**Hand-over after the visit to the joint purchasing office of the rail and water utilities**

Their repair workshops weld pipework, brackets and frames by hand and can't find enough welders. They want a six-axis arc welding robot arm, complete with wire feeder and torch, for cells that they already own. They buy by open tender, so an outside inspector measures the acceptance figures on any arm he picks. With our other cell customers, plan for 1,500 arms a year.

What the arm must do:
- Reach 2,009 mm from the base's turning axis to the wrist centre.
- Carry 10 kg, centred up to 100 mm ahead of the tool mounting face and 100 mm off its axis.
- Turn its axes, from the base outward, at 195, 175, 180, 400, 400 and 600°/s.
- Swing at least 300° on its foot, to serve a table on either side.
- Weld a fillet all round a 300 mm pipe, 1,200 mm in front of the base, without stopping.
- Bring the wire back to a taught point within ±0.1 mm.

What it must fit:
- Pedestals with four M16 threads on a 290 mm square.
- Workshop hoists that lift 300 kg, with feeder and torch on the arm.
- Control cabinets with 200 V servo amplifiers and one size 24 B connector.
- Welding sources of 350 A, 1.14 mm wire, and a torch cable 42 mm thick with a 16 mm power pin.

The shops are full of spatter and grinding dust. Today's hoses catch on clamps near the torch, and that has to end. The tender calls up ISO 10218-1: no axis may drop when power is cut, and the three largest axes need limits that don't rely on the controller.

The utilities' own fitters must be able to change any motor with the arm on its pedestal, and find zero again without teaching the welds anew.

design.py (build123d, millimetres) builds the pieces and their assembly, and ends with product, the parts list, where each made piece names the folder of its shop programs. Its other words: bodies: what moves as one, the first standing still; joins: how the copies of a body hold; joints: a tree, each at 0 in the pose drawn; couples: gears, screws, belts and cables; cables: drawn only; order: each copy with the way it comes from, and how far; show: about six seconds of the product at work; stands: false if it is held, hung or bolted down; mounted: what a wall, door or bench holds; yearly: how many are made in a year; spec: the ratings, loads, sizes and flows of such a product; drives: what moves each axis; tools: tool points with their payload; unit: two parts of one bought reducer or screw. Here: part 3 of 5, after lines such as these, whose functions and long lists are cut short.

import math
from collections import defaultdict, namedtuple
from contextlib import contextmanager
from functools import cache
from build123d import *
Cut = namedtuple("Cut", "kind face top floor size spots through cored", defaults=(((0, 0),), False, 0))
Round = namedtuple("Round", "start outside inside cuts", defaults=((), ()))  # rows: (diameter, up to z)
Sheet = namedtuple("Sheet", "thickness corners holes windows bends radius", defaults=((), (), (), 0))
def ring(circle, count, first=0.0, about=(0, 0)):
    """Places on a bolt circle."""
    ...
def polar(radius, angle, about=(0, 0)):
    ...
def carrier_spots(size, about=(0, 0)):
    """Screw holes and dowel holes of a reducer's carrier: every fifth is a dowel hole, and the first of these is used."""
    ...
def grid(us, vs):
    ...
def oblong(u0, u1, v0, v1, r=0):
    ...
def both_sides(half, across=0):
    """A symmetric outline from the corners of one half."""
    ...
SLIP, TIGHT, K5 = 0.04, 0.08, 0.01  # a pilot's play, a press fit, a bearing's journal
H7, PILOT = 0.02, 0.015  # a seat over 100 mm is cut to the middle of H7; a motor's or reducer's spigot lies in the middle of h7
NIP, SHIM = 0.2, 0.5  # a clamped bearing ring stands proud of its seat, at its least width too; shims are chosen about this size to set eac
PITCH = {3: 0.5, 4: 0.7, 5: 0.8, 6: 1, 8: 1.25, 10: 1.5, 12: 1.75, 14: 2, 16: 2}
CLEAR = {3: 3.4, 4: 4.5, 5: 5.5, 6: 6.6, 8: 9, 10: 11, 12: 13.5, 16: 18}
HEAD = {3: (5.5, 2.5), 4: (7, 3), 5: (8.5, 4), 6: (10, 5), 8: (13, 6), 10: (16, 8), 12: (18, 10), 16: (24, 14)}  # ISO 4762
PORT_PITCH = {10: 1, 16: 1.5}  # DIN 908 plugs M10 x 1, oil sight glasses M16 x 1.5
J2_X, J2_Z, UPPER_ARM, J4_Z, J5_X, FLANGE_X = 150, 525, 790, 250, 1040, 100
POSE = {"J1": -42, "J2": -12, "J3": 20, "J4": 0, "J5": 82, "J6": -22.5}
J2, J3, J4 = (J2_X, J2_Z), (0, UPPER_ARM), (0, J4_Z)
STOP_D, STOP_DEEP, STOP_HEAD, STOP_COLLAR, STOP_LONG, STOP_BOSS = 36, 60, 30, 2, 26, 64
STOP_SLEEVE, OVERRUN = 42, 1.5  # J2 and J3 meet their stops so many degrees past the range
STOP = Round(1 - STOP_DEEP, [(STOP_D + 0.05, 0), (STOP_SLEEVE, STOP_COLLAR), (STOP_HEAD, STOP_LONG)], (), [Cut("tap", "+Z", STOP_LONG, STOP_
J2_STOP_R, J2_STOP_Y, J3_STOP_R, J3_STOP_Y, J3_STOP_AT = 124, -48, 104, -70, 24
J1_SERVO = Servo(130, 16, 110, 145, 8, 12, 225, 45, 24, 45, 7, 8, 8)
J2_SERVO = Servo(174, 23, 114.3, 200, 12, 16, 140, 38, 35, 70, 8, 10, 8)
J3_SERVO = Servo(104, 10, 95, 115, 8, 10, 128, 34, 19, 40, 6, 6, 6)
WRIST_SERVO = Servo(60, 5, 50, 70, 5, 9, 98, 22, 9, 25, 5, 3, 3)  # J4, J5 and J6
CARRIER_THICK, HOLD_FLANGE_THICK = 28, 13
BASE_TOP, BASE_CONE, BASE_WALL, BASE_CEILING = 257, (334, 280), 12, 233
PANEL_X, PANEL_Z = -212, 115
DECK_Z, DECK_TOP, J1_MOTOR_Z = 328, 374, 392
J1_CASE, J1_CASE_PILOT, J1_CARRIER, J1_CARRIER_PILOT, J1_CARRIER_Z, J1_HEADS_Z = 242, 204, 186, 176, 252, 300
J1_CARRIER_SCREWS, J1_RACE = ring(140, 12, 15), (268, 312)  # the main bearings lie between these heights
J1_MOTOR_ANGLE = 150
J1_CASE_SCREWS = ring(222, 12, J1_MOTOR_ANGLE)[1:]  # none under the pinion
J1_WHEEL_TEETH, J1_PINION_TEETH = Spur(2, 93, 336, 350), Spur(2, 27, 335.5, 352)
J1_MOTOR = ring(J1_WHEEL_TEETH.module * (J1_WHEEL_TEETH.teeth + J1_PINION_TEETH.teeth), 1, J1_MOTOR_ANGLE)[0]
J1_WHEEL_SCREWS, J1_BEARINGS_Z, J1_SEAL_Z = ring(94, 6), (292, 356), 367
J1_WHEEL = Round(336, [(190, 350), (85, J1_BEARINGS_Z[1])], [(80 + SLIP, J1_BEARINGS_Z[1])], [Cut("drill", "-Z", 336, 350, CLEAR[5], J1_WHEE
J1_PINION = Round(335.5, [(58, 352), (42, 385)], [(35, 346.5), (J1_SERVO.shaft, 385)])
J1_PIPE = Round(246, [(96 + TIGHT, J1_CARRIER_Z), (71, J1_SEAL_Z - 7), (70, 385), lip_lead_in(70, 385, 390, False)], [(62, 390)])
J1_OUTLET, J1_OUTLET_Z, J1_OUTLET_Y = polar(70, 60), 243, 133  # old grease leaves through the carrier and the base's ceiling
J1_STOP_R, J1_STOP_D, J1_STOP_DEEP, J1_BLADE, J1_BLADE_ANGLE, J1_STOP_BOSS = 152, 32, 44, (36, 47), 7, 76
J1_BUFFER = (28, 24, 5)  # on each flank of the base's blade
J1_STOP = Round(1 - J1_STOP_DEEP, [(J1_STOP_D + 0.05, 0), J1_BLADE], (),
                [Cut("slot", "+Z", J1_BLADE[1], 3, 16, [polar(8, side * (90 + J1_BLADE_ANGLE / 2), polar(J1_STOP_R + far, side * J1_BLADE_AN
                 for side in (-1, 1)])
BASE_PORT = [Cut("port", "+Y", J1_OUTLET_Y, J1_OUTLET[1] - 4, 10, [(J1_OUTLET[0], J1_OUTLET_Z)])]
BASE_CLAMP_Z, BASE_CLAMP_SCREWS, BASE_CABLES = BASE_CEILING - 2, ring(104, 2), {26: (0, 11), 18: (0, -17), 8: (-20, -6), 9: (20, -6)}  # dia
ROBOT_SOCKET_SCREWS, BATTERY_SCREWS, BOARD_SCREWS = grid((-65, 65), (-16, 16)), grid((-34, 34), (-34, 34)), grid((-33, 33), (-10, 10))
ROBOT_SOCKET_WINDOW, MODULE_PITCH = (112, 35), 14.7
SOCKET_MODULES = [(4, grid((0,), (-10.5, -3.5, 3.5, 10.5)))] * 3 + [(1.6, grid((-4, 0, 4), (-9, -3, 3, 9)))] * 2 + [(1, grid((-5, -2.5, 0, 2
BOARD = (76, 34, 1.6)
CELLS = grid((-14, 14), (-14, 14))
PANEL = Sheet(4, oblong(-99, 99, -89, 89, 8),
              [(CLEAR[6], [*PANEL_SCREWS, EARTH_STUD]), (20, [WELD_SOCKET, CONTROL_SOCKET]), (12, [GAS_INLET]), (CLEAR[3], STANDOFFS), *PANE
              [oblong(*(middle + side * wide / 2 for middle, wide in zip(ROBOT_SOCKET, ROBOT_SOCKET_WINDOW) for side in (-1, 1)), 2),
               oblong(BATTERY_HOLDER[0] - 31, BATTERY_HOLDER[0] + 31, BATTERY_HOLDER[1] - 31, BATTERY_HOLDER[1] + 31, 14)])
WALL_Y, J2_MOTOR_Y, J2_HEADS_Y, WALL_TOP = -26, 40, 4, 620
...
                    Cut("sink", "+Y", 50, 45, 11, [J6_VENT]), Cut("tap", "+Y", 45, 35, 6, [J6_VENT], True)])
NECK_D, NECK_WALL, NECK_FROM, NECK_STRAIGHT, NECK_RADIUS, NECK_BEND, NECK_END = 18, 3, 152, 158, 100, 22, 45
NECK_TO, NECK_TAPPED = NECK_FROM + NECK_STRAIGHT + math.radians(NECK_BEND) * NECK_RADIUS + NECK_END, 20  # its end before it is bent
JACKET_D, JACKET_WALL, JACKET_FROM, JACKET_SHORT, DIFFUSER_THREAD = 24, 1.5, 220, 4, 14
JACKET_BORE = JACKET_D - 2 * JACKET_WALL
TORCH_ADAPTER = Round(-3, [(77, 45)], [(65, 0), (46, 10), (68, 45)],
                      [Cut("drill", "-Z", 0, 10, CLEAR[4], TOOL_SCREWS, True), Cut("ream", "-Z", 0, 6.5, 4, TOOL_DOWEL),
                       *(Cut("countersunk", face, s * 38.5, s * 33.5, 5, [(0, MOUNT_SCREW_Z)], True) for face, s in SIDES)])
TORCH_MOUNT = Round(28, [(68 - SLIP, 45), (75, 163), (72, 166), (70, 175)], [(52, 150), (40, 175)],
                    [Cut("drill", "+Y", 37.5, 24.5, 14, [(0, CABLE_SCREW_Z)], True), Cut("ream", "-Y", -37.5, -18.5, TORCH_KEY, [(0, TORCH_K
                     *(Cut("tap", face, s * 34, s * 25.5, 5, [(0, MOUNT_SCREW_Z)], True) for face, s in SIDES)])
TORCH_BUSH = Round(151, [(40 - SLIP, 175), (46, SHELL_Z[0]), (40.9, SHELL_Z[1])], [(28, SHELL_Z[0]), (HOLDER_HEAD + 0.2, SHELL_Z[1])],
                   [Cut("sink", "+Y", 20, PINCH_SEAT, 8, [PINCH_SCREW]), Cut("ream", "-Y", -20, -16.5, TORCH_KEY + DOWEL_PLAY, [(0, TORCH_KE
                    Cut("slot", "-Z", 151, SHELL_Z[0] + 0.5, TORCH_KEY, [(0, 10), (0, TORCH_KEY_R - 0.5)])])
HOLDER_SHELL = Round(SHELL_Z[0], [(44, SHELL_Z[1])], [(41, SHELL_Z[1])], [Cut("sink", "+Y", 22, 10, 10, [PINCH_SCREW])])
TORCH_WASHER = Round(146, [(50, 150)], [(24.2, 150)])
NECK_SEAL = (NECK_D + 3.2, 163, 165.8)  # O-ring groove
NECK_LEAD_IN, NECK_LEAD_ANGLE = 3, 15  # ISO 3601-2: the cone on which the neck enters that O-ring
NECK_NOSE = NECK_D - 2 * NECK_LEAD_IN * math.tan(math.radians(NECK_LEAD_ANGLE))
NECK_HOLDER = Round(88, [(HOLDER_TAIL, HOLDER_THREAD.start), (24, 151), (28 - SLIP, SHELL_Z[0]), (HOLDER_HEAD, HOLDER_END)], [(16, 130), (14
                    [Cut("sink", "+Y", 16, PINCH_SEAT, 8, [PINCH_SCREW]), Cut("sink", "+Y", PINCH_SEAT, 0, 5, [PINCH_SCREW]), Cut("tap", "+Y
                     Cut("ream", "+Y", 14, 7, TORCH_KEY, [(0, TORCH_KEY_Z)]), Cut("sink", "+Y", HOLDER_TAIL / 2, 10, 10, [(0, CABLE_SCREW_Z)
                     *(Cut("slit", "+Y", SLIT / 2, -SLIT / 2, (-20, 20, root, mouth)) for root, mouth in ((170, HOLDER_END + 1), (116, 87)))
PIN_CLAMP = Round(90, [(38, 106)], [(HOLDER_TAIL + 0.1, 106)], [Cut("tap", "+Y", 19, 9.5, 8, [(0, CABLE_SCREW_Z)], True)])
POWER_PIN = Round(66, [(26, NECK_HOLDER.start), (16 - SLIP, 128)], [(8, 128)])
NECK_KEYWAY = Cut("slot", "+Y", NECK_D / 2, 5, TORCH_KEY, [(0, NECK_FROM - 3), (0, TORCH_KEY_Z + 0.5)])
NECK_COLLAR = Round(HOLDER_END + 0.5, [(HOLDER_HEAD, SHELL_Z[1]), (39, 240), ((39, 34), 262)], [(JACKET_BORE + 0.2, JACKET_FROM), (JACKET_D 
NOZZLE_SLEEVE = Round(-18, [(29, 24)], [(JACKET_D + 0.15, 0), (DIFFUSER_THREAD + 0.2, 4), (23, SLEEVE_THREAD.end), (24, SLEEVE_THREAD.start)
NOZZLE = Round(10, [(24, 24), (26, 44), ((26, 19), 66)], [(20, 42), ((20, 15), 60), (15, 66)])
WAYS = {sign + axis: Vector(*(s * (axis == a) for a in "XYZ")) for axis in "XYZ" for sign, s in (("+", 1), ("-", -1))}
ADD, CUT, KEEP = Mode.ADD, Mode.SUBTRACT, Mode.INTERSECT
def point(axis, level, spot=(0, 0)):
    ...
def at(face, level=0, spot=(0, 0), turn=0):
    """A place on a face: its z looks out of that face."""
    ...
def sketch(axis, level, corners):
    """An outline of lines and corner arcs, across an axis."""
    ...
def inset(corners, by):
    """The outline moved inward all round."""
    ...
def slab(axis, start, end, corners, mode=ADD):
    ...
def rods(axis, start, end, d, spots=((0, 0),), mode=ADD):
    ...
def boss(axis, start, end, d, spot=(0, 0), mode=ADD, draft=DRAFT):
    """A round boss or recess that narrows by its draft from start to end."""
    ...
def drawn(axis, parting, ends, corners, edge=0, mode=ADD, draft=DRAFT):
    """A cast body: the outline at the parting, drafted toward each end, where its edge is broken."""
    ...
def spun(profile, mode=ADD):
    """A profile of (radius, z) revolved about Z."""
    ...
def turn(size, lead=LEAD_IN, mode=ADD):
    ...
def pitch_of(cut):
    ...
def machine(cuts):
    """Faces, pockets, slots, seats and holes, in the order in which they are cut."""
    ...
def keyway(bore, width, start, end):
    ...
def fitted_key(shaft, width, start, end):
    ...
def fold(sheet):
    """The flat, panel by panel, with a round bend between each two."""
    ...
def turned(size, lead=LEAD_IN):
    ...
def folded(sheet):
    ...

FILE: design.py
def make_motor_bracket():
    with BuildPart() as bracket:
        slab("Z", -BRACKET[0] / 2, BRACKET[0] / 2, BRACKET_SECTION)
        machine(BRACKET_CUTS)
    return bracket.part


def make_feeder_plate():
    with BuildPart() as plate:
        fold(FEEDER_PLATE)
        machine([Cut("countersunk", "-Z", 0, FEEDER_PLATE.thickness, 8, FEEDER_PLATE_SUNK, True), *BOX_TAPS])
    return plate.part


NECK_TIP = Pos(NECK_RADIUS, 0, NECK_FROM + NECK_STRAIGHT) * Rot(0, NECK_BEND, 0) * Pos(-NECK_RADIUS, 0, NECK_END)


def neck_tube(outside, bore, start, short=0):
    """Conductor, insulation and jacket are slid together straight and bent as one."""
    bend_from, bend_to = (0, 0, NECK_FROM + NECK_STRAIGHT), (NECK_TIP * Pos(0, 0, -NECK_END)).position
    with BuildPart() as tube:
        with BuildLine() as path:
            Line((0, 0, start), bend_from)
            TangentArc(bend_from, bend_to, tangent=(0, 0, 1))
            Line(bend_to, (NECK_TIP * Pos(0, 0, -short)).position)
        with BuildSketch(Plane.XY.offset(start)):
            Circle(outside / 2)
            Circle(bore / 2, mode=CUT)
        sweep(path=path.line)
    return tube.part


def cut_neck_end():
    """The lead-in and the keyway of the end that goes into the holder."""
    spun([(NECK_NOSE / 2, NECK_FROM), (NECK_D, NECK_FROM), (NECK_D / 2, NECK_FROM + NECK_LEAD_IN)], CUT)
    machine([NECK_KEYWAY])


def straight_torch_neck():
    with BuildPart() as neck:
        turn(Round(NECK_FROM, [(NECK_D, NECK_TO)], [(NECK_D - 2 * NECK_WALL, NECK_TO - NECK_TAPPED), (DIFFUSER_THREAD, NECK_TO)]), 0)
        cut_neck_end()
    return neck.part


def make_torch_neck():
    with BuildPart() as neck:
        add(neck_tube(NECK_D, NECK_D - 2 * NECK_WALL, NECK_FROM))
        with Locations(NECK_TIP):
            Cylinder(DIFFUSER_THREAD / 2, NECK_TAPPED, align=(Align.CENTER, Align.CENTER, Align.MAX), mode=CUT)
        cut_neck_end()
    return neck.part


def make_neck_insulation():
    return neck_tube(JACKET_BORE + 0.1, NECK_D - 0.1, NECK_COLLAR.start)


def make_neck_jacket():
    return neck_tube(JACKET_D, JACKET_BORE, JACKET_FROM, JACKET_SHORT)


def make_battery_board():
    with BuildPart() as board:
        with BuildSketch():
            Rectangle(*BOARD[:2])
            with Locations(*BOARD_SCREWS):
                Circle(1.6, mode=CUT)
        extrude(amount=BOARD[2])
    return board.part


# ================================================================ turned pieces and sheet pieces
def make_j1_cable_pipe():
    return turned(J1_PIPE)


def make_j1_stop():
    return turned(J1_STOP)


def make_stop_post():
    return turned(STOP)


def make_j4_hub():
    return turned(J4_HUB)


def make_j4_clamp_ring():
    return turned(J4_CLAMP_RING)


def make_j4_cable_pipe():
    return turned(J4_PIPE)


def make_guide_tube():
    return turned(GUIDE_TUBE, 0)


def make_cable_drum():
    return turned(CABLE_DRUM)


def make_j4_spacer():
    return turned(J4_SPACER)


def make_j4_retainer():
    return turned(J4_RETAINER)


def make_j5_hub():
    return turned(J5_HUB)

def make_j5_clamp_ring():
    return turned(J5_CLAMP_RING)


def make_pinion_spacer():
    return turned(PINION_SPACER, 0)


def make_cross_shaft_spacer():
    return turned(CROSS_SPACER)


def make_torch_washer():
    return turned(TORCH_WASHER)


def make_pinion_sleeve():
    return turned(PINION_SLEEVE)


def make_gear_cover():
    return turned(GEAR_COVER)


def make_tool_flange():
    return turned(TOOL_FLANGE)


def make_j6_plate():
    return turned(J6_PLATE)


def make_j6_housing():
    return turned(J6_HOUSING)


def make_torch_adapter():
    return turned(TORCH_ADAPTER)


def make_torch_mount():
    return turned(TORCH_MOUNT)


def make_torch_insulator():
    return turned(TORCH_BUSH)


def make_neck_holder():
    with BuildPart() as holder:
        turn(NECK_HOLDER)
        rods("Z", *NECK_SEAL[1:], NECK_SEAL[0], mode=CUT)
    return holder.part


def make_holder_shell():
    return turned(HOLDER_SHELL)


def make_pin_clamp():
    return turned(PIN_CLAMP)


def make_neck_collar():
    return turned(NECK_COLLAR)


def make_gas_nozzle():
    return turned(NOZZLE)


def make_connector_panel():
    return folded(PANEL)


def make_arm_cover():
    return folded(ARM_COVER)


def make_harness_clamp():
    return folded(HARNESS_CLAMP)


def make_weld_cable_clamp():
    return folded(WELD_CLAMP)


def make_motor_cover_gasket():
    return folded(MOTOR_GASKET)


def make_rear_cover():
    return folded(REAR_COVER)


def make_lead_bracket():
    return folded(LEAD_BRACKET)


def make_cable_bracket():
    return folded(CABLE_BRACKET)


def make_conduit_cover():
    return folded(CONDUIT_COVER)


# ================================================================ bought parts
def hexagon(flats):
    return ring(flats / math.cos(math.radians(30)), 6)


def o_ring_groove(bore, level, into):
    spun(oblong(bore / 2 - 0.35, bore / 2 + 2.35, level, level + 1.5 * into), CUT)


def make_screw(d, long):
    head, socket = HEAD[d]
    with BuildPart() as screw:
        spun([(0, -long), (0.4 * d, -long), (d / 2, 0.1 * d - long), (d / 2, 0), (head / 2, 0), (head / 2, 0.9 * d), (head / 2 - 0.1 * d, d), (0, d)])
        slab("Z", 0.45 * d, d, hexagon(socket), CUT)
    return screw.part


def make_countersunk_screw(d, long):
    with BuildPart() as screw:
        spun([(0, -long), (0.4 * d, -long), (d / 2, 0.1 * d - long), (d / 2, -0.62 * d), (1.12 * d, 0), (0, 0)])
        slab("Z", -0.44 * d, 0, hexagon(0.625 * d), CUT)
    return screw.part


def make_set_screw(d, long):
    with BuildPart() as screw:
        spun([(0, -long), (0.38 * d, -long), (d / 2, 0.12 * d - long), (d / 2, 0), (0, 0)])
        slab("Z", -0.39 * d, 0, hexagon(d / 2), CUT)
    return screw.part


def make_ring(bore, outside, wide, lead=0.0):
    with BuildPart() as part:
        turn(Round(0, [(outside, wide)], [(bore, wide)]), lead)
    return part.part


def make_dowel(d, long):
    return turned(Round(0, [(d, long)]), 0.1 * d)


def make_spring_pin(d, long):
    """ISO 8752, as its hole has closed it."""
    with BuildPart() as pin:
        turn(Round(0, [((0.9 * d, d), 0.2 * d), (d, long - 0.2 * d), ((d, 0.9 * d), long)], [(0.6 * d, long)]), 0)
        slab("Z", 0, long, oblong(0, d, -0.05 * d, 0.05 * d), CUT)
    return pin.part


def make_shim(bore, outside):
    return make_ring(bore + 0.1, outside - 0.2, SHIM)


def make_bearing_ring(bore, outside, wide, outer):
    split = bore + 0.32 * (outside - bore)
    rollers = bore + 0.66 * (outside - bore)
    with BuildPart() as race:
        if outer:
            turn(Round(0, [(outside, wide)], [(split + 0.1, 0.25 * wide - 0.02), (rollers + 0.04, 0.75 * wide + 0.02), (split + 0.1, wide)]), 0.4)
        else:
            turn(Round(0, [(split, 0.25 * wide), (rollers, 0.75 * wide), (split, wide)], [(bore, wide)]), 0.4)
    return race.part


def make_taper_ring(size, outer):
    """z counts from the cone's back face."""
    nose, rib, small, big = [size.bore + share * (size.outside - size.bore) for share in (0.3, 0.5, 0.55, 0.8)]
    if outer:
        return turned(Round(size.wide - size.cup, [(size.outside, size.wide)], [((big + 0.02, small + 0.02), size.wide - 1), (small + 0.02, size.wide)]), 0.3)
    return turned(Round(0, [(rib, 1), (big, size.wide - size.cup), ((big, small), size.wide - 1), (nose, size.wide)], [(size.bore, size.wide)]), 0.3)


def make_sealed_bearing_ring(bore, outside, wide, outer):
    split, rim = bore + 0.32 * (outside - bore), bore + 0.75 * (outside - bore)
    with BuildPart() as race:
        turn(Round(0, [(outside, wide)], [(rim, 0.3), (split + 0.1, wide - 0.3), (rim, wide)]) if outer else Round(0, [(split, wide)], [(bore, wide)]), 0)
    return race.part


def make_lip_seal(shaft, bore, wide):
    r, big = shaft / 2, bore / 2
    with BuildPart() as seal:
        spun([(r + 0.6, 0), (big + 0.1, 0), (big + 0.1, wide - 0.5), (big - 0.5, wide), (big - 1.3, wide), (big - 1.3, 1.5), (r + 1.9, 1.5), (r + 1.6, wide - 0.7),
              (r + 0.5, wide - 0.7), (r - 0.1, wide - 1.7)])
    return seal.part


def make_o_ring(bore):
    with BuildPart() as o_ring:
        Torus(bore / 2 + 1, 1)
    return o_ring.part


def make_nut(d, flats, high):
    with BuildPart() as nut:
        slab("Z", 0, high, hexagon(flats))
        rods("Z", 0, high, d, mode=CUT)
    return nut.part


def make_plug():
    with BuildPart() as plug:
        turn(Round(-8, [(10, 0), (14, 3)]))
        slab("Z", -2, 3, hexagon(5), CUT)
    return plug.part


def make_sight_glass():
    with BuildPart() as glass:
        turn(Round(-7, [(16, 0), (26, 1.5)]))
        slab("Z", 1.5, 4, hexagon(19))
        for start, end in ((-7, 1), (3, 4)):  # the window lies between these
            rods("Z", start, end, 12, mode=CUT)
    return glass.part


def make_eye_bolt(d):
    with BuildPart() as eye:
        turn(Round(-1.7 * d, [(d, 0), (2.5 * d, 0.4 * d), ((2.5 * d, 1.6 * d), 0.8 * d)]))
        with Locations(Pos(0, 0, 2.3 * d) * Rot(90, 0, 0)):
            Torus(1.75 * d, 0.5 * d)
    return eye.part


def make_key():
    with BuildPart() as key:
        slab("X", 4, 9, oblong(-2.495, 2.495, PINION_KEY[0] + 0.05, PINION_KEY[1] - 0.05, 2.45))
    return key.part


def servo_outline(size, less=0):
    """The frame with its corners cut away for the screws."""
    half = size.frame / 2 - less
    short = (size.circle / 2 - HEAD[size.screw][0] / 2 - 2.5 - less) * math.sqrt(2) - half
    return both_sides([(short, -half, 2), (half, -short, 2), (half, short, 2), (short, half, 2)])


def servo_o_ring(size):
    return round(size.pilot) + 1


def servo_plugs(size):
    """Where the power-and-brake lead and the encoder lead leave the motor."""
    x = -13 if size is WRIST_SERVO else 0
    return Vector(x, 0.7 * size.frame, size.length - 0.2 * size.frame), Vector(x, 0.6 * size.frame, size.length + 0.5 * size.cap)


def make_servo_stator(size):
    half, power = size.frame / 2, servo_plugs(size)[0]
    with BuildPart() as stator:
        slab("Z", 0, size.flange, oblong(-half, half, -half, half, size.corner))
        slab("Z", size.flange, size.length, servo_outline(size, 1))
        for start, end in ((size.flange, 0.18 * size.length), (0.68 * size.length, size.length)):
            slab("Z", start, end, servo_outline(size))  # end shields
        turn(Round(2 - size.neck, [(size.pilot - PILOT, 1)]))
        slab("Y", 0.6 * half, 1.12 * half, oblong(power.X - 0.23 * half, power.X + 0.23 * half, power.Z - 0.3 * half, power.Z + 0.3 * half, 2))
        rods("Y", half, power.Y, 0.4 * half, [(power.X, power.Z)])  # keyed socket
        turn(Round(-size.neck, [(size.shaft + 6.1, size.flange + 4), (0.5 * size.frame + 1, 0.66 * size.length), (0.72 * size.frame, size.length)]), 0, CUT)
        rods("Z", 0, size.flange, CLEAR[size.screw], ring(size.circle, 4, 45), CUT)
        o_ring_groove(servo_o_ring(size), 0, 1)
    return stator.part


def make_servo_rotor(size):
    long, journal = size.length, size.shaft + 6
    with BuildPart() as rotor:
        turn(Round(-size.reach, [(size.shaft - 0.02, -size.neck), (journal, size.flange + 5), (0.5 * size.frame, 0.64 * long), (journal, 0.72 * long),
                                 (0.62 * size.frame, 0.76 * long), (size.shaft, long + 4), (0.36 * size.frame, long + 6)]), 0.3)  # magnets, brake disc, code disc
        fitted_key(size.shaft, size.key, 2 - size.reach, -size.neck - 3)
        rods("Z", -size.reach, 3 * size.end_screw - size.reach, size.end_screw, mode=CUT)
    return rotor.part


def make_servo_brake(size):
    long = size.length
    with BuildPart() as brake:
        turn(Round(0.68 * long, [(0.72 * size.frame, long)], [(0.45 * size.frame, 0.72 * long - 0.3), (0.64 * size.frame, 0.76 * long + 0.3), (size.shaft + 2, long)]), 0)
    return brake.part


def make_servo_encoder(size):
    long, signal = size.length, servo_plugs(size)[1]
    big = size.frame > J3_SERVO.frame
    with BuildPart() as cap:
        drawn("Z", long, [long + (0.35 if big else 1) * size.cap], servo_outline(size, 1.5), edge=2)
        if big:
            drawn("Z", long, [long + size.cap], oblong(-0.27 * size.frame, 0.27 * size.frame, -0.33 * size.frame, 0.47 * size.frame, 12), edge=4)
            rods("Z", long, long + 0.35 * size.cap + 4, 9, grid((-0.36 * size.frame, 0.36 * size.frame), (-0.17 * size.frame, 0.17 * size.frame)))
            spare = (0.3 * size.frame, long + 0.65 * size.cap)  # square socket on the cap's side
            slab("X", 0, 0.27 * size.frame + 8, oblong(spare[0] - 12, spare[0] + 12, spare[1] - 10, spare[1] + 10, 2))
            rods("X", 0.27 * size.frame, 0.27 * size.frame + 8, 13, [spare], CUT)
        rods("Y", 0, signal.Y, 0.55 * size.cap, [(signal.X, signal.Z)])  # keyed socket
        rods("Z", long, long + size.cap - 6, 0.42 * size.frame, mode=CUT)
    return cap.part


def make_encoder_board(size):
    with BuildPart() as board:
        rods("Z", size.length + 8, size.length + 9.6, 0.42 * size.frame)
        slab("Z", size.length + 9.6, size.length + 11, oblong(-5, 5, -5, 5))
    return board.part


def make_reducer_case(size):
    with BuildPart() as case:
        turn(Round(size.body_from, [(size.body, size.flange_from), (size.flange, size.flange_to), (size.pilot - PILOT, size.end)],
                   [(size.inner, size.face + CARRIER_THICK + 0.05), (size.pinion + 3.6, size.end - HOLD_FLANGE_THICK - 3.05), (size.inner, size.end)]), 1)  # with the cycloid discs
        rods("Z", size.flange_from, size.flange_to, CLEAR[size.screw], ring(size.circle, size.screws, 180 / size.screws), CUT)
        o_ring_groove(size.pilot + 2, size.flange_to, -1)
    return case.part


def make_reducer_carrier(size, servo, motor_y):
    with BuildPart() as carrier:
        turn(Round(size.face, [(size.carrier - PILOT, size.body_from - 0.5), (size.inner - 0.1, size.face + CARRIER_THICK)],
                   [(size.sleeve + 2, servo.reach - motor_y + 5), (size.pinion + 0.4, size.face + CARRIER_THICK)]), 1)
        rods("Z", size.face, size.face + 24, size.carrier_screw, carrier_spots(size)[0], CUT)
        rods("Z", size.face, size.face + size.carrier_screw + 1.5, size.carrier_screw, carrier_spots(size)[1], CUT)
        o_ring_groove(size.carrier - 16, size.face, 1)
    return carrier.part


def make_reducer_hold_flange(size):
    return turned(Round(size.face + CARRIER_THICK, [(size.pinion + 3.4, size.end - HOLD_FLANGE_THICK - 3), (size.inner - 0.1, size.end - 3)], [(size.pinion + 0.4, size.end - 3)]), 0)


def make_reducer_input(size, servo, motor_y):
    start, shaft_end = servo.neck - motor_y, servo.reach - motor_y
    with BuildPart() as gear:
        turn(Round(start, [(size.sleeve, shaft_end + 4), (size.pinion, size.pinion_to)], [(servo.shaft, shaft_end + 0.5), (CLEAR[servo.end_screw], size.pinion_to)]))
        keyway(servo.shaft, servo.key, start, shaft_end)
    return gear.part


def make_j1_case():
    with BuildPart() as case:
        turn(Round(BASE_TOP + 3, [(J1_CASE - 2, J1_HEADS_Z), (J1_CASE, DECK_Z), (J1_CASE_PILOT - PILOT, DECK_Z + 4)],
                   [(J1_CARRIER, J1_RACE[0] - 0.03), (J1_CARRIER + 16.1, J1_RACE[1] + 0.03), (J1_CARRIER, DECK_Z - 5), (194, DECK_Z + 4)]))
        rods("Z", BASE_TOP, J1_HEADS_Z, 14, J1_CASE_SCREWS, CUT)
        rods("Z", J1_HEADS_Z, DECK_Z, CLEAR[8], J1_CASE_SCREWS, CUT)
        o_ring_groove(J1_CASE_PILOT + 2, DECK_Z, -1)
    return case.part


def make_j1_carrier():
    with BuildPart() as carrier:
        turn(Round(J1_CARRIER_Z, [(J1_CARRIER_PILOT - PILOT, BASE_TOP + 1), (J1_CARRIER - 0.1, J1_RACE[0]), (J1_CARRIER + 16, J1_RACE[1]), (J1_CARRIER - 0.1, DECK_Z - 6)],
                   [(72, J1_BEARINGS_Z[0] - 2), (92, J1_BEARINGS_Z[0]), (100, J1_BEARINGS_Z[0] + 10), (110.4, DECK_Z - 6)]))
        rods("Z", J1_CARRIER_Z, J1_CARRIER_Z + 26, 12, J1_CARRIER_SCREWS, CUT)
        rods("Z", J1_CARRIER_Z, DECK_Z, 6, [J1_OUTLET], CUT)  # grease way beside a crankshaft
        o_ring_groove(82, J1_CARRIER_Z, 1)
    return carrier.part


def make_j1_centre_gear():
    low, high = J1_BEARINGS_Z
    with BuildPart() as gear:
        turn(Round(low, [(80 + K5, low + 10), (85, low + 12), (110, J1_WHEEL.start), (80 + K5, high + 10)], [(73, high + 10)]))
        rods("Z", J1_WHEEL.start - 14, J1_WHEEL.start, 5, J1_WHEEL_SCREWS, CUT)
    return gear.part


def hypoid_flanks(face, into, inner, outer, teeth):
    """The spiral tooth gaps of a ring gear, under its pitch face"""
    gap = [ring(2 * r, 1, lead + side * 80 / teeth)[0] for r, lead, side in ((inner - 1, 0, -1), (outer + 1, 12, -1), (outer + 1, 12, 1), (inner - 1, 0, 1))]
    extrude([Rot(0, 0, 360 * k / teeth) * sketch("Z", face, gap) for k in range(teeth)], amount=into, dir=(0, 0, 1), mode=CUT)


def make_j4_ring_gear():
    with BuildPart() as gear:
        turn(Round(J4_FACE_X, [(136, 228), (100, J4_BEARING_X - SHIM)], [(100, J4_HEADS_X), (66, J4_HUB.start - 0.2), (90.05, J4_BEARING_X - SHIM)]))
        rods("Z", J4_HEADS_X, J4_HUB.start, CLEAR[6], J4_RING_SCREWS, CUT)
        hypoid_flanks(J4_FACE_X, 3, 50, 68, 60)
    return gear.part


def make_j4_hypoid_pinion():
    low, high = J4_TAPERS_Z
    with BuildPart() as pinion:
        turn(Round(92, [(12, 99), (13.98, low + 0.5), (20 + K5, high + 15), (26, high + 21), (21, 184), (24.2, 202), ((24.2, 16), 209)]))
        fitted_key(14, 5, 101, low - 2)
    return pinion.part


def make_j5_ring_gear():
    face = HYPOID_FACES["J5"]
    with BuildPart() as gear:
        turn(Round(J5_BEARING_END + SHIM, [(57, J5_BEARING_END + 1), (73, J5_CLAMP_END + 0.5), (96, face)], [(50.05, J5_HUB_END + 0.2), (35, J5_WEB), (68, face)],
                   [Cut("countersunk", "+Z", J5_WEB, J5_HUB_END, 3, J5_RING_SCREWS), Cut("drill", "+Z", J5_WEB, J5_HUB_END, 3, J5_RING_PINS)]), 0.3)
        hypoid_flanks(face, -HYPOID_GAP, 34, 48, 46)
    return gear.part


def make_j6_ring_gear():
    half, face = CROSS_SQUARE / 2, HYPOID_FACES["J6"]
    with BuildPart() as gear:
        turn(Round(CROSS_CONES[1] + SHIM, [(27, J5_WEB + 0.6), (66, face), (26, J6_RING_END)], (), [Cut("tap", "+Z", face, J5_WEB, 5, PULLER_THREADS, True)]), 0.3)
        slab("Z", CROSS_CONES[1], J6_RING_END, oblong(-half, half, -half, half, 1), CUT)
        hypoid_flanks(face, -HYPOID_GAP, 23, 33, 31)
    return gear.part


def make_wrist_hypoid_pinion(axis):
    wheel, (neck, pitch, head, tip) = WRIST_WHEEL.start - J5_X, HYPOID_HEADS[axis]
    with BuildPart() as pinion:
        turn(Round(wheel - 5.5, [(12, wheel + 1), (13.98, PINION_REAR_X + 0.5), (15 + K5, PINION_REAR_X + 9), (14.9, PINION_PAIR_X[1] - 2), (15 + K5, PINION_SHOULDER_X),
                                 (19, -49), (neck, head), (pitch, tip - 2), ((pitch, pitch - 5), tip)]), 0.3)
        slab("X", 4, 8, oblong(-2.5, 2.5, *PINION_KEY, 2.45), CUT)
    return pinion.part


def coupling_jaws(start, end, angles, mode=ADD, half=22.5):
    with BuildPart(mode=Mode.PRIVATE) as jaws:
        for angle in angles:
            slab("Z", start, end, [polar(r, angle + side * half) for r, side in ((8, -1), (COUPLING_D, -1), (COUPLING_D, 1), (8, 1))])
        rods("Z", start, end, COUPLING_D, mode=KEEP)
    add(jaws.part, mode=mode)


def make_coupling():
    """One hub with its two jaws."""
    with BuildPart() as hub:
        turn(Round(0, [(COUPLING_D, COUPLING_HUB)], [(WRIST_SERVO.shaft - 0.02, COUPLING_HUB)]), 0)
        coupling_jaws(COUPLING_HUB, COUPLING_HUB + COUPLING_SPIDER + 1.5, (45, 225))
        keyway(WRIST_SERVO.shaft, WRIST_SERVO.key, 0, COUPLING_HUB)
        slab("Z", 0, COUPLING_HUB, oblong(-COUPLING_D, 0, -0.5, 0.5), CUT)
    return hub.part


def make_coupling_spider():
    with BuildPart() as spider:
        turn(Round(-COUPLING_SPIDER / 2, [(COUPLING_D - 0.5, COUPLING_SPIDER / 2)], [(10, COUPLING_SPIDER / 2)]), 0)
        coupling_jaws(-COUPLING_SPIDER, COUPLING_SPIDER, range(45, 360, 90), CUT, 22)  # narrower than the jaws, which preload it
    return spider.part


def make_drive_key():
    with BuildPart() as key:
        slab("X", 2.7, 5.7, oblong(-1.495, 1.495, DRIVE_KEY[0] + 0.05, DRIVE_KEY[1] - 0.05, 1.45))
    return key.part


def make_robot_socket():
    with BuildPart() as socket:
        slab("Z", 0, 4, oblong(-70, 70, -21.5, 21.5, 4))
        slab("Z", 4, 29, oblong(-60, 60, -21.5, 21.5, 5))
        slab("Z", -20, 0, oblong(-55, 55, -17, 17, 2))
        rods("Z", 0, 4, CLEAR[4], ROBOT_SOCKET_SCREWS, CUT)
        rods("Y", -25, 25, 6, [(-36, 20), (36, 20)])  # latch pins
        slab("Z", 14, 29, oblong(-56, 56, -18, 18, 3), CUT)
        for k, (d, pins) in enumerate(SOCKET_MODULES):
            rods("Z", 14, 24, d, [(u + (k - 2.5) * MODULE_PITCH, v) for u, v in pins])
        rods("Z", 14, 27, 4, [(-50, 0), (50, 0)])  # the frame's earth contacts meet first
    return socket.part


def make_panel_socket(thread, body, long):
    with BuildPart() as socket:
        turn(Round(-16, [(thread, 0), (body, 0.3 * long), (body - 3, long)], [(thread / 3, 0.4 * long), (body - 9, long)]))
    return socket.part


def make_battery_holder():
    with BuildPart() as holder:
        slab("Z", 0, 4, oblong(-39, 39, -39, 39, 5))
        slab("Z", -50, 0, oblong(-30, 30, -30, 30, 15))
        rods("Z", -46, 4, 26.6, CELLS, CUT)
        rods("Z", -8, 4, 4, mode=CUT)
        rods("Z", 0, 4, CLEAR[4], BATTERY_SCREWS, CUT)
    return holder.part


def make_battery_lid():
    with BuildPart() as lid:
        drawn("Z", 4, [8], oblong(-31, 31, -31, 31, 15), edge=1)
        rods("Z", 4, 8, CLEAR[4], mode=CUT)
    return lid.part


def make_clamp_pad(wide, long, hole):
    with BuildPart() as pad:
        slab("Y", -long / 2, long / 2, oblong(-wide / 2, wide / 2, 0, wide + 1, 3))
        rods("Y", -long / 2, long / 2, hole, [(0, wide / 2)], CUT)
    return pad.part


def make_j1_buffer():
    with BuildPart() as pad:
        slab("Z", 0, J1_BUFFER[2], oblong(-J1_BUFFER[0] / 2, J1_BUFFER[0] / 2, -J1_BUFFER[1] / 2, J1_BUFFER[1] / 2, 2))
    return pad.part


def make_block_clamp():
    """One half; drawn shut, the two squeeze the harness by 1."""
    wide, high, long = BLOCK_CLAMP
    with BuildPart() as half:
        slab("Z", 0, high / 2, oblong(-wide / 2, wide / 2, -long / 2, long / 2, 4))
        rods("Y", -long, long, HARNESS - 1, mode=CUT)
        for side in (-1, 1):
            boss("Y", side * (long / 2 - 3), side * long / 2, HARNESS - 1, mode=CUT, draft=-35)
        rods("Z", 0, high, CLEAR[6], BLOCK_CLAMP_SCREWS, CUT)
    return half.part


def make_clamp_plate():
    wide, _, long = BLOCK_CLAMP
    return folded(Sheet(6, oblong(-wide / 2, wide / 2, -long / 2, long / 2, 4), [(6, BLOCK_CLAMP_SCREWS)]))


def make_edge_trim():
    half, r = (ARM_BACK_WALL[1] - ARM_BACK_WALL[0]) / 2, ARM_BACK_WALL[4]
    with BuildPart() as trim:
        slab("X", -38, 38, oblong(-half - 2, half + 2, -20, 3, r + 2))
        slab("X", -38, 38, oblong(0.3 - half, half - 0.3, -30, 0, r - 0.3), CUT)
        slab("Z", -30, -10, oblong(-40, 40, -10, 10), CUT)
    return trim.part


def make_base_clamp():
    with BuildPart() as frame:
        rods("Z", BASE_CLAMP_Z - 20, BASE_CLAMP_Z, 80)
        slab("Z", BASE_CLAMP_Z - 8, BASE_CLAMP_Z, oblong(-59, 59, -8, 8, 6))
        slab("Z", BASE_CLAMP_Z - 20, BASE_CLAMP_Z - 4, oblong(-10, 10, -50, 50, 2))  # its two clamp screws lie in these lugs
        rods("Z", BASE_CLAMP_Z - 20, BASE_CLAMP_Z, 64, mode=CUT)
        rods("Z", BASE_CLAMP_Z - 8, BASE_CLAMP_Z, CLEAR[6], BASE_CLAMP_SCREWS, CUT)
    return frame.part


def make_base_clamp_insert():
    with BuildPart() as insert:
        rods("Z", BASE_CLAMP_Z - 20, BASE_CLAMP_Z, 65)
        for d, spot in BASE_CABLES.items():
            rods("Z", BASE_CLAMP_Z - 20, BASE_CLAMP_Z, d - 0.5, [spot], CUT)
    return insert.part


def make_pipe_bush():
    """The cables bend over it as J1 turns"""
    return turned(Round(-10, [(63, 0), (66, 4)], [(56, 4)]), 1.2)


def make_grommet():
    with BuildPart() as grommet:
        for start, end, wider in ((-6, -4, 1.2), (-4, 0, 0.1), (0, 3, 3)):
            slab("Z", start, end, inset(GLAND_WINDOW, -wider))
        for lane, d in WRIST_LEADS:
            rods("Z", -6, 3, d, [(0, lane)], CUT)
        slab("Z", -6, -2, inset(GLAND_WINDOW, 1.5), CUT)  # room for the leads to bend
    return grommet.part


def make_bay_grommet():
    inside = POCKET_Y + 1
    with BuildPart() as grommet:
        for start, end, wider in ((inside - 2, inside, 2.5), (inside, WEB_Y, 0.2), (WEB_Y, WEB_Y + 2, 1.5)):
            slab("Y", start, end, inset(oblong(*BAY_WINDOW), -wider))
        for spot, (_, d) in zip(BAY_LEADS, WRIST_LEADS):
            rods("Y", inside - 2, WEB_Y + 2, d - 0.3, [spot], CUT)
    return grommet.part


def make_lead_grip():
    with BuildPart() as holes:
        for lane, d in WRIST_LEADS:
            rods("Y", -40, 40, d, [(LEAD_R, LEAD_X + lane)])
    with BuildPart() as grip:
        slab("X", 20, 40, inset(oblong(*LEAD_SLOT), -0.5))
        spun(oblong(J4_PIPE_BORE / 2, 35, J4_PIPE.start + GUIDE_BUSH_LONG, LEAD_X + 20), KEEP)
        add(Rot(0, 0, LEAD_SLANT) * holes.part, mode=CUT)
    return grip.part


def make_cable_bush():
    with BuildPart() as bush:
        turn(Round(-4, [(63, 0), (J4_PIPE_BORE + 1, GUIDE_BUSH_LONG)], [(43.5, GUIDE_BUSH_LONG)]), 1)
        rods("Z", 0, GUIDE_BUSH_LONG, 47, [GUIDE_OFFSET], CUT)
    return bush.part


def make_flange_bush():
    """The torch cable bends over it as J5 moves"""
    return turned(Round(-3, [(54, 0), (51.2, 8)], [(45, 8)]), 1)


def make_guide_bush():
    with BuildPart() as bush:
        turn(Round(0, [(J4_PIPE_BORE + 1, 12)]), 1)
        rods("Z", 0, 12, 47, [GUIDE_OFFSET], CUT)
        slab("Z", 0, 12, [(0, 0), *(polar(50, angle) for angle in (-2, 58, 118))], CUT)  # the leads pass here
    return bush.part


def make_lead_connector():
    """With the plugs of the four leads, and a gland for the harness."""
    y0, y1, z0, z1 = LEAD_CONNECTOR
    with BuildPart() as connector:
        drawn("Z", 0, [-LEAD_CONNECTOR_HIGH], oblong(*LEAD_CONNECTOR, 3), edge=1)
        slab("Z", -4, 0, oblong(y1 - 4, y1 + 12, z0 + 2, z1 - 2, 3))
        rods("Z", -4, 0, CLEAR[4], REAR_COVER_TAPS[4], CUT)
        rods("X", LEAD_PLUG_Y, y0 + 2, 15, [(z, -high) for high, z in LEAD_SOCKETS])
        rods("Y", z0 - 10, z0 + 2, 20, [((y0 + y1) / 2, -14)])
    return connector.part


def make_earth_lug():
    with BuildPart() as lug:
        slab("Z", 0, 1, oblong(-5, 7, -5, 5, 4))
        slab("Z", 0, 8, oblong(5, 7, -2, 2))
        rods("Z", 6, 16, 5.5, [(7.5, 0)])
        rods("Z", 0, 1, CLEAR[5], mode=CUT)
    return lug.part


def make_cell():
    return turned(Round(0, [(26.2, 48.5), (7, 50)]))

def make_feeder_drive():
    x0, x1, y0, y1 = FEEDER_PLAN
    with BuildPart() as feeder:
        slab("Z", FEEDER_Z, FEEDER_Z + 9, oblong(x0 + 4, 72, y0 - 19, y1 + 19, 8))
        rods("Z", FEEDER_Z, FEEDER_Z + 9, CLEAR[6], FEEDER_SCREWS, CUT)
        drawn("Z", FEEDER_Z + 9, [FEEDER_SPLIT], oblong(x0, x1, y0, y1, 14), edge=3)
        slab("Z", FEEDER_SPLIT, FEEDER_SPLIT + 4, oblong(x0 + 6.2, x1 - 6.2, y0 + 6.2, y1 - 6.2, 12))  # locates the hood
        rods("Y", y1 - 10, y1 + 12, 64, [(8, 142)])  # end of the gear motor
        rods("Y", y1 + 12, y1 + 22, 15, [(8, 142)])  # its lead's gland
        slab("Z", FEEDER_SPLIT, J4_Z + 28, oblong(x0 + 10, x1 - 10, -30, -8, 3))  # feed plate
        rods("Y", -8, 8, 37, grid((-8, 44), (J4_Z - 19,)))  # four rolls
        rods("Y", -8, 8, 27, grid((-8, 44), (J4_Z + 14,)))
        rods("X", x1 - 28, x1 + 22, 36, [J4])  # torch socket
        rods("X", x0 - 22, x0 + 26, 20, [J4])  # wire inlet
    return feeder.part


def make_feeder_hood():
    x0, x1, y0, y1 = FEEDER_PLAN
    with BuildPart() as hood:
        drawn("Z", FEEDER_SPLIT, [FEEDER_TOP], oblong(x0, x1, y0, y1, 16), edge=10, draft=2)
        for z in (FEEDER_SPLIT + 8, FEEDER_SPLIT + 32):
            slab("Z", z, z + 5, oblong(x0 + 18, x1 - 18, y0 - 1.5, y1 + 1.5, 2))
        drawn("Z", FEEDER_SPLIT, [FEEDER_TOP - 3], oblong(x0 + 6, x1 - 6, y0 + 6, y1 - 6, 12), edge=6, mode=CUT)
        rods("X", x1 - 12, x1 + 2, 36.4, [J4], CUT)
        rods("X", x0 - 2, x0 + 12, 20.4, [J4], CUT)
    return hood.part


def make_gas_valve():
    with BuildPart() as valve:
        turn(Round(-16, [(12, 0), (24, 16), (34, 56), (14, 78)]))
        rods("X", -26, 26, 12, [(0, 9)])
        slab("X", 10, 36, oblong(-10.5, 10.5, 24, 52, 3))  # plug EN 175301-803 form B
    return valve.part


def make_junction_box():
    with BuildPart() as box:
        drawn("Z", 0, [BOX_DEEP], oblong(-25, 25, -38, 38, 5), edge=0.5, draft=0.5)
        slab("Z", 0, BOX_DEEP - 2.5, oblong(-22.5, 22.5, -35.5, 35.5, 3), CUT)
        rods("Z", 0, BOX_DEEP - 1, 8, BOX_SCREWS)
        slab("Z", BOX_DEEP, BOX_DEEP + 10, hexagon(15))  # gland
        rods("Z", 0, BOX_DEEP, CLEAR[4], BOX_SCREWS, CUT)
        rods("Z", 0, BOX_DEEP + 10, 5, mode=CUT)
    return box.part


def make_power_pin():
    return turned(POWER_PIN)


def make_blanking_plug():
    return turned(Round(-8, [(14.3, -0.7)]))


def make_nozzle_sleeve():
    return turned(NOZZLE_SLEEVE)


def make_gas_diffuser():
    with BuildPart() as diffuser:
        turn(Round(-16, [(DIFFUSER_THREAD, 4), (21, 8), (14, 32)], [(7, 20), (6, 32)]))
        for side in (-1, 1):
            slab("Z", 23, 32, oblong(side * 6, side * 8, -7, 7), CUT)  # spanner flats
        for axis in "XY":
            rods(axis, -8, 8, 3.5, [(0, 15)], CUT)
    return diffuser.part


def make_contact_tip():
    return turned(Round(24, [(6, 32), (8, 56), ((8, 5), 64)], [(1.3, 64)]))


# ================================================================ where each copy goes, in the order of assembly
BASE = Rot(0, 0, -90)
TURRET = BASE * Rot(0, 0, POSE["J1"])
ARM = TURRET * Pos(J2_X, 0, J2_Z) * Rot(0, POSE["J2"], 0)
ELBOW = ARM * Pos(0, 0, UPPER_ARM) * Rot(0, POSE["J3"], 0)
FOREARM = ELBOW * Pos(0, 0, J4_Z) * Rot(POSE["J4"], 0, 0)
BEAM = FOREARM * Pos(J5_X, 0, 0)
WRIST = BEAM * Rot(0, POSE["J5"], 0)
FLANGE = WRIST * Rot(POSE["J6"], 0, 0)
TORCH = FLANGE * at("+X", FLANGE_X)
CROSS_PLACE = WRIST * at("-Y", turn=180 / MITRE_TEETH)
PANEL_PLACE = BASE * at("+X", PANEL_X - PANEL.thickness, (0, PANEL_Z))
FEEDER_PLACE = ELBOW * Pos(FEEDER_PLATE_X, 0, FEEDER_Z) * Rot(0, 180, 0)
EARTHS = {"turret": TURRET * at("+Z", TURRET_CLAMP_Z, TURRET_EARTH, -90), "upper arm": ARM * at("-Y", ARM_PORTS[0][1], ARM_EARTH, 90), "elbow": ELBOW * at("-Y", BRACKET_Y, ELBOW_EARTH, 180)}
YELLOW, GREY, BLACK, RED = "#f2cf12 paint", "#74787c paint", "#232227 paint", "#d8281e plastic"
MOTORS = {  # piece, size, place, turn of its sockets, catalogue line, grams
    "J1": ("J1", J1_SERVO, TURRET * at("+Z", J1_MOTOR_Z, J1_MOTOR), 90, "2 kW 8 N m, frame 130", 11000),
    "J2": ("J2", J2_SERVO, TURRET * at("+Y", J2_MOTOR_Y, J2), 0, "3 kW 12 N m, frame 174", 17000),
    "J3": ("J3", J3_SERVO, ELBOW * at("+Y", J3_MOTOR_Y), 90, "1.2 kW 4 N m, frame 104", 5500),
    "J4": ("Wrist", WRIST_SERVO, ELBOW * at("-Z", J4_MOTOR_Z, J4_MOTOR), 90, "0.4 kW 1.3 N m, frame 60", 1600),
    **{axis: ("Wrist", WRIST_SERVO, FOREARM * at("-X", x, (MOTOR_Y, z)), 180 * (z < 0), "0.4 kW 1.3 N m, frame 60", 1600) for axis, (x, z) in WRIST_DRIVES.items()}}
PIECES, PLACES, BODIES, JOINS, ORDER = {}, defaultdict(list), defaultdict(list, base=[]), [], [[]]


def made(piece, material, finish, **words):
    PIECES[piece] = {"folder": piece.lower().replace(" ", "_"), "material": material, "finish": finish, **words}
    return piece


def bought(piece, name, finish=None, **words):
    PIECES[piece] = {"bought": name, **({"finish": finish} if finish else {}), **words}
    return piece


def threads(d, start, end, spots=((0, 0),), male=False, pitch=None):
    return [{"male": male, "d": d, "pitch": pitch or PITCH[d], "from": [*spot, start], "to": [*spot, end]} for spot in spots]


def planned(thread):
    return threads(thread.d, thread.start, thread.end, male=thread.male, pitch=thread.pitch)


def ports_in(cuts):
    return [{"male": False, "d": cut.size, "pitch": pitch_of(cut), "from": list(point(cut.face, cut.top, spot)), "to": list(point(cut.face, cut.top, spot) - WAYS[cut.face] * min(10, abs(cut.top - cut.floor)))}
            for cut in cuts if cut.kind == "port" for spot in cut.spots]


def where(place, *xyz):
    return [round(v, 3) for v in (place * Pos(*xyz)).position]


def toward(place, way):
    return [round(v, 6) for v in ((place * Pos(WAYS.get(way, way))).position - place.position).normalized()]


def copy_of(piece, body, place):
    PLACES[piece].append(place)
    BODIES[body].append(f"{piece}-{len(PLACES[piece])}")
    return BODIES[body][-1]


def step(copies, place, way, travel):
    ORDER[-1].append({"put": copies, "from": toward(place, way), "travel": travel})


def put(piece, body, places, way="+Z", travel=150, **join):
    """One step; the way is in the piece's own frame. press=, glue= or clamp= names what it is joined to."""
    places = places if isinstance(places, list) else [places]
    copies = [copy_of(piece, body, place) for place in places]
    step(copies, places[0], way, travel)
    JOINS.extend([copy, other, how] for how, other in join.items() for copy in copies)
    return copies[0]


def by_way_of(place, *moves):
    """The last step takes several straight moves, counted from its place outward."""
    ORDER[-1][-1] = {"put": ORDER[-1][-1]["put"], "path": [[far * v for v in toward(place, way)] for way, far in moves]}


@contextmanager
def aside(group, place, way, travel):
    """What is put inside is built on the bench first."""
    ORDER.append([])
    yield
    steps = ORDER.pop()
    ORDER[-1].append({"group": group, "steps": steps})
    step(["@" + group], place, way, travel)


def screws(d, long, body, place, face, level, spots=((0, 0),), kind="Screw", travel=0):
    """All go in with medium threadlocker, which also seals the threads that reach oil; cap screws are class 12.9."""
    standard = {"Screw": "ISO4762", "Countersunk screw": "ISO10642", "Set screw": "ISO4026"}[kind]
    put(bought(f"{kind} M{d}x{long}", f"{standard} M{d}x{long}", "blackened steel"), body, [place * at(face, level, spot) for spot in spots], travel=travel or long + 6)


def bearing(piece, name, place, way, inner, outer, travel=200):
    """inner, outer: the ring's body, and the copy that it is pressed to, if any."""
    rings = [copy_of(bought(f"{piece} {which} ring", name, "steel"), seat[0], place) for which, seat in (("inner", inner), ("outer", outer))]
    step(rings, place, way, travel)
    JOINS.extend([copy, seat[1], "press"] for copy, seat in zip(rings, (inner, outer)) if len(seat) > 1)


def taper_bearing(number, size, place, way, cone, cup):
    bearing(f"Bearing {number}", f"tapered roller bearing {number}, {size.bore} x {size.outside} x {size.wide}, cup {size.cup} wide", place, way, cone, cup)


def lip_seal(shaft, bore, wide, body, place, way, housing):
    put(bought(f"Lip seal {shaft}x{bore}", f"rotary shaft lip seal {shaft} x {bore} x {wide}", "black rubber", material="rubber NBR"), body, place, way, press=housing)


def o_ring(bore, body, place, way, material="rubber NBR"):
    put(bought(f"O-ring {bore}x2", f"ORING {bore}x2", material=material), body, place, way)


def washer(d, outside, thick, body, place):
    put(bought(f"Washer {d}x{outside}", f"plain washer {CLEAR[d]} x {outside} x {thick}", "zinc steel", material="steel"), body, place, travel=40)


def oil_plugs(body, places):
    put(bought("Plug", "screw plug DIN 908 M10 x 1 with bonded seal", "blackened steel", threads=threads(10, 0, -8, male=True, pitch=PORT_PITCH[10])), body, places, travel=30)


def sight_glass(body, place):
    put(bought("Sight glass", "oil sight glass M16 x 1.5 with its seal", "#8a6a28 plastic", grams=14, threads=threads(16, 0, -7, male=True, pitch=PORT_PITCH[16])), body, place, travel=30)


def eye_bolt(d, body, place):
    put(bought(f"Eye bolt M{d}", f"lifting eye bolt DIN 580 M{d}", "zinc steel", threads=threads(d, 0, -1.7 * d, male=True)), body, place, travel=30)


def stop(body, place, casting):
    post = put(made("Stop post", "mild steel S235", "blackened steel"), body, place, travel=90, press=casting)
    sleeve = bought("Stop sleeve", f"polyurethane buffer sleeve {STOP_HEAD} x {STOP_SLEEVE} x {STOP_LONG - STOP_COLLAR}, 95 Shore A", "black rubber", material="TPU")
    put(sleeve, body, place * Pos(0, 0, STOP_COLLAR), travel=60, glue=post)


def dowels(d, long, body, place, face, level, spots, pressed_in, deep=0):
    """Pressed into a face, to half their length unless deep says otherwise."""
    put(bought(f"Dowel {d}x{long}", f"ISO2338 {d}x{long}"), body, [place * at(face, level, spot) * Pos(0, 0, -(deep or long / 2)) for spot in spots], travel=long + 6, press=pressed_in)


def earth_screw(body, place):
    put(bought("Earth lug", "ring terminal M5 for 6 mm2, with its toothed washer", "zinc steel", material="copper"), body, place, travel=20)
    screws(5, 8, body, place, "+Z", 1)


def shim(bore, outside, body, place, way):
    put(bought(f"Shim {bore}x{outside}", f"shim ring {bore} x {outside} x {SHIM}", "steel", material="steel"), body, place, way)


def locknut(body, place):
    put(bought("Locknut", "self-locking bearing nut, size KM1, M12 x 1", "steel", threads=threads(12, 0, 4, pitch=1)), body, place)


def sealant(*faces):
    JOINS.append([*faces, "glue"])


def panel_part(piece, name, finish, thread, body, place, wall, grams):
    put(bought(piece, name, finish, grams=grams, threads=threads(thread, 0, -16, male=True, pitch=1)), body, place, travel=40)
    put(bought(f"Panel nut M{thread}", f"panel nut M{thread} x 1", "brass", threads=threads(thread, 0, 4, pitch=1)), body, place * at("-Z", -wall), travel=20)


def servo(axis, body, key_turn=0, sealed=True):
    piece, size, place, sockets, line, grams = MOTORS[axis]
    name = f"AC servo motor 200 V {line}, to 4500 rpm, with oil-tight shaft (DIN 3760 lip), 90 V spring brake and absolute encoder"
    end_thread = threads(size.end_screw, -size.reach, 3 * size.end_screw - size.reach)
    parts = [copy_of(bought(f"{piece} {part}", name, finish, grams=round(share * grams)), body, place * Rot(0, 0, sockets)) for part, finish, share in
             (("motor stator", BLACK, 0.6), ("brake", "zinc steel", 0.125), ("encoder", RED, 0.032), ("encoder board", "green plastic", 0.003))]
    rotor = copy_of(bought(f"{piece} motor rotor", name, "steel", grams=round(0.24 * grams), threads=end_thread), f"{axis} rotor", place * Rot(0, 0, key_turn))
    step([*parts, rotor], place, "+Z", 100)
    if sealed:
        o_ring(servo_o_ring(size), body, place * Pos(0, 0, 0.75), "-Z")
    DRIVEN_BY[axis] = [parts[0], rotor]


def servo_screws(axis, body, long):
    size, place = MOTORS[axis][1:3]
    screws(size.screw, long, body, place, "+Z", size.flange, ring(size.circle, 4, 45), travel=size.length + size.cap + long)


DRIVEN_BY = {}
REDUCERS = {"J1": "hollow cycloidal reducer, RV-C type, 980 N m, ratio 36.75, with centre gear",
            "J2": "cycloidal reducer, RV-N type, 1225 N m, ratio 141, with input gear", "J3": "cycloidal reducer, RV-N type, 412 N m, ratio 127, with input gear",
            "J4": "hypoid reducer set, lapped pair, 60 : 3", "J5": "hypoid reducer set, lapped pair, 46 : 1", "J6": "hypoid reducer set, lapped pair, 31 : 1"}
LAMINATE = "phenolic laminate"  # only at the torch's cool end
PINION_BEARING = "open angular contact bearing 7202 B, 40 degrees, 15 x 35 x 11, matched for light preload"  # two, back to back
JAW_COUPLING = "backlash-free jaw coupling size 14, 30 x 35, 98 Shore A, 12.5 N m, clamp hubs bored 9 and keyed, with their screws"
A356, AL, GEAR_STEEL, ALLOY, C45, DC01 = "aluminium A356", "aluminium 6061-T6", "case-hardening steel 16MnCr5", "alloy steel 42CrMo4", "steel C45", "steel DC01"


def fit_waist():
    wheel = TURRET * Rot(0, 0, J1_MOTOR_ANGLE)
    with aside("waist", BASE, "+Z", 100):
        put(made("Base", "cast iron", GREY, threads=ports_in(BASE_PORT)), "base", BASE)
        put(made("J1 cable pipe", C45, "blackened steel"), "base", BASE, press="Base-1")
        o_ring(82, "base", BASE * Pos(0, 0, J1_CARRIER_Z + 0.75), "+Z")
        o_ring(8, "base", BASE * Pos(*J1_OUTLET, J1_CARRIER_Z - 0.75), "+Z")
        oil_plugs("base", BASE * at("+Y", J1_OUTLET_Y, (J1_OUTLET[0], J1_OUTLET_Z)))
        blade = put(made("J1 stop", "structural steel S355", "blackened steel"), "base", BASE * at("+Z", BASE_TOP, (-J1_STOP_R, 0), 180), travel=60, press="Base-1")
        for face, side in SIDES[2:]:
            flank = BASE * Rot(0, 0, 180 + side * J1_BLADE_ANGLE / 2) * at(face, 0, (J1_STOP_R, BASE_TOP + J1_BLADE[1] - J1_BUFFER[1] / 2))
            put(bought("J1 buffer", "self-adhesive polyurethane pad 28 x 24 x 5, 95 Shore A", "black rubber", material="TPU"), "base", flank, travel=20, glue=blade)
        with aside("turret", TURRET, "+Z", 200):
            put(made("Turret", "ductile iron", YELLOW, threads=ports_in(TURRET_CUTS)), "turret", TURRET)
            lip_seal(70, 90, 7, "turret", TURRET * at("-Z", J1_SEAL_Z + 8), "+Z", "Turret-1")
            with aside("centre gear", TURRET, "-Z", 120):
                put(bought("J1 centre gear", REDUCERS["J1"], "steel", grams=1600, threads=threads(5, J1_WHEEL.start, J1_WHEEL.start - 14, J1_WHEEL_SCREWS)), "J1 wheel", wheel)
                put(made("J1 wheel", GEAR_STEEL, "steel"), "J1 wheel", wheel)
                screws(5, 25, "J1 wheel", wheel, "+Z", J1_WHEEL_TEETH.end, J1_WHEEL_SCREWS)
                for z, way in zip(J1_BEARINGS_Z, ("-Z", "+Z")):
                    bearing("Bearing 6816", "ball bearing 6816, 80 x 100 x 10", TURRET * Pos(0, 0, z), way, ["J1 wheel", "J1 centre gear-1"], ["turret"] if way == "+Z" else ["base"])
            o_ring(J1_CASE_PILOT + 2, "turret", TURRET * Pos(0, 0, DECK_Z - 0.75), "-Z")
            carrier = bought("J1 reducer carrier", REDUCERS["J1"], "blackened steel", grams=10500, threads=threads(12, J1_CARRIER_Z, J1_CARRIER_Z + 26, J1_CARRIER_SCREWS))
            step([copy_of(bought("J1 reducer case", REDUCERS["J1"], BLACK, grams=8500), "turret", TURRET), copy_of(carrier, "base", BASE)], TURRET, "-Z", 100)
            screws(8, 45, "turret", TURRET, "-Z", J1_HEADS_Z, J1_CASE_SCREWS)
            put("J1 stop", "turret", TURRET * at("-Z", DECK_Z, (J1_STOP_R, 0)), travel=60, press="Turret-1")
        screws(12, 40, "base", BASE, "-Z", BASE_CEILING, J1_CARRIER_SCREWS)
        frame = put(bought("Base clamp", "split strain relief frame, bore 64, with its clamp screws", "black plastic", material="PA6"), "base", BASE, "-Z", 250)
        put(bought("Base clamp insert", "slit rubber insert for cables of 26, 18, 9 and 8 mm", "black rubber", material="rubber NBR"), "base", BASE, "-Z", 250, press=frame)
        screws(6, 16, "base", BASE, "-Z", BASE_CLAMP_Z - 8, BASE_CLAMP_SCREWS)
    put(bought("Pipe bush", "slit rubber cable grommet for a 62 mm bore", "black rubber", material="rubber NBR"), "base", BASE * Pos(0, 0, J1_PIPE.inside[0][1]), press="J1 cable pipe-1")
    by_way_of(TURRET, ("+Z", 14), ("-Y", 160))
    pinion = TURRET * at("+Z", 0, J1_MOTOR, J1_MOTOR_ANGLE)
    with aside("J1 motor", TURRET, "+Z", 300):
        servo("J1", "turret", J1_MOTOR_ANGLE)
        put(made("J1 pinion", GEAR_STEEL, "steel"), "J1 rotor", pinion, "-Z")
        washer(8, 32, 3, "J1 rotor", pinion * at("-Z", J1_PINION.inside[0][1]))
        screws(8, 20, "J1 rotor", pinion, "-Z", J1_PINION.inside[0][1] - 3)
    servo_screws("J1", "turret", 25)
    for spot in J2_STOPS:
        stop("turret", TURRET * at("-Y", J2_STOP_Y, spot), "Turret-1")
    eye_bolt(10, "turret", TURRET * at("+Z", WALL_TOP - 2, TURRET_EYE, 100))
    oil_plugs("turret", [TURRET * at("+Z", WALL_TOP - 2, J2_GREASE_INLET), *(TURRET * at("+Z", DECK_TOP - 4, spot) for spot in J1_GREASE_PORTS)])
    put(bought("Harness pad", "self-adhesive slit rubber clamp insert 46 x 47 x 30, for a 36 mm harness", "black rubber", material="rubber NBR"), "turret", TURRET * at("+Z", TURRET_CLAMP_Z, TURRET_CLAMP, 90), glue="Turret-1")
    put(made("Harness clamp", DC01, YELLOW), "turret", TURRET * at("+Z", TURRET_CLAMP_Z, TURRET_CLAMP, 90) * Pos(-HARNESS_SPAN / 2 - 8, 0, 0))
    screws(6, 10, "turret", TURRET, "+Z", TURRET_CLAMP_Z + 2, ring(HARNESS_SPAN, 2, 90, TURRET_CLAMP))
    put(made("Lead bracket", DC01, YELLOW), "turret", TURRET * at("+Z", TURRET_CLAMP_Z, LEAD_BRACKET_AT, 90))
    screws(6, 12, "turret", TURRET, "+Z", TURRET_CLAMP_Z + LEAD_BRACKET.thickness, LEAD_BRACKET_SCREWS)
    earth_screw("turret", EARTHS["turret"])
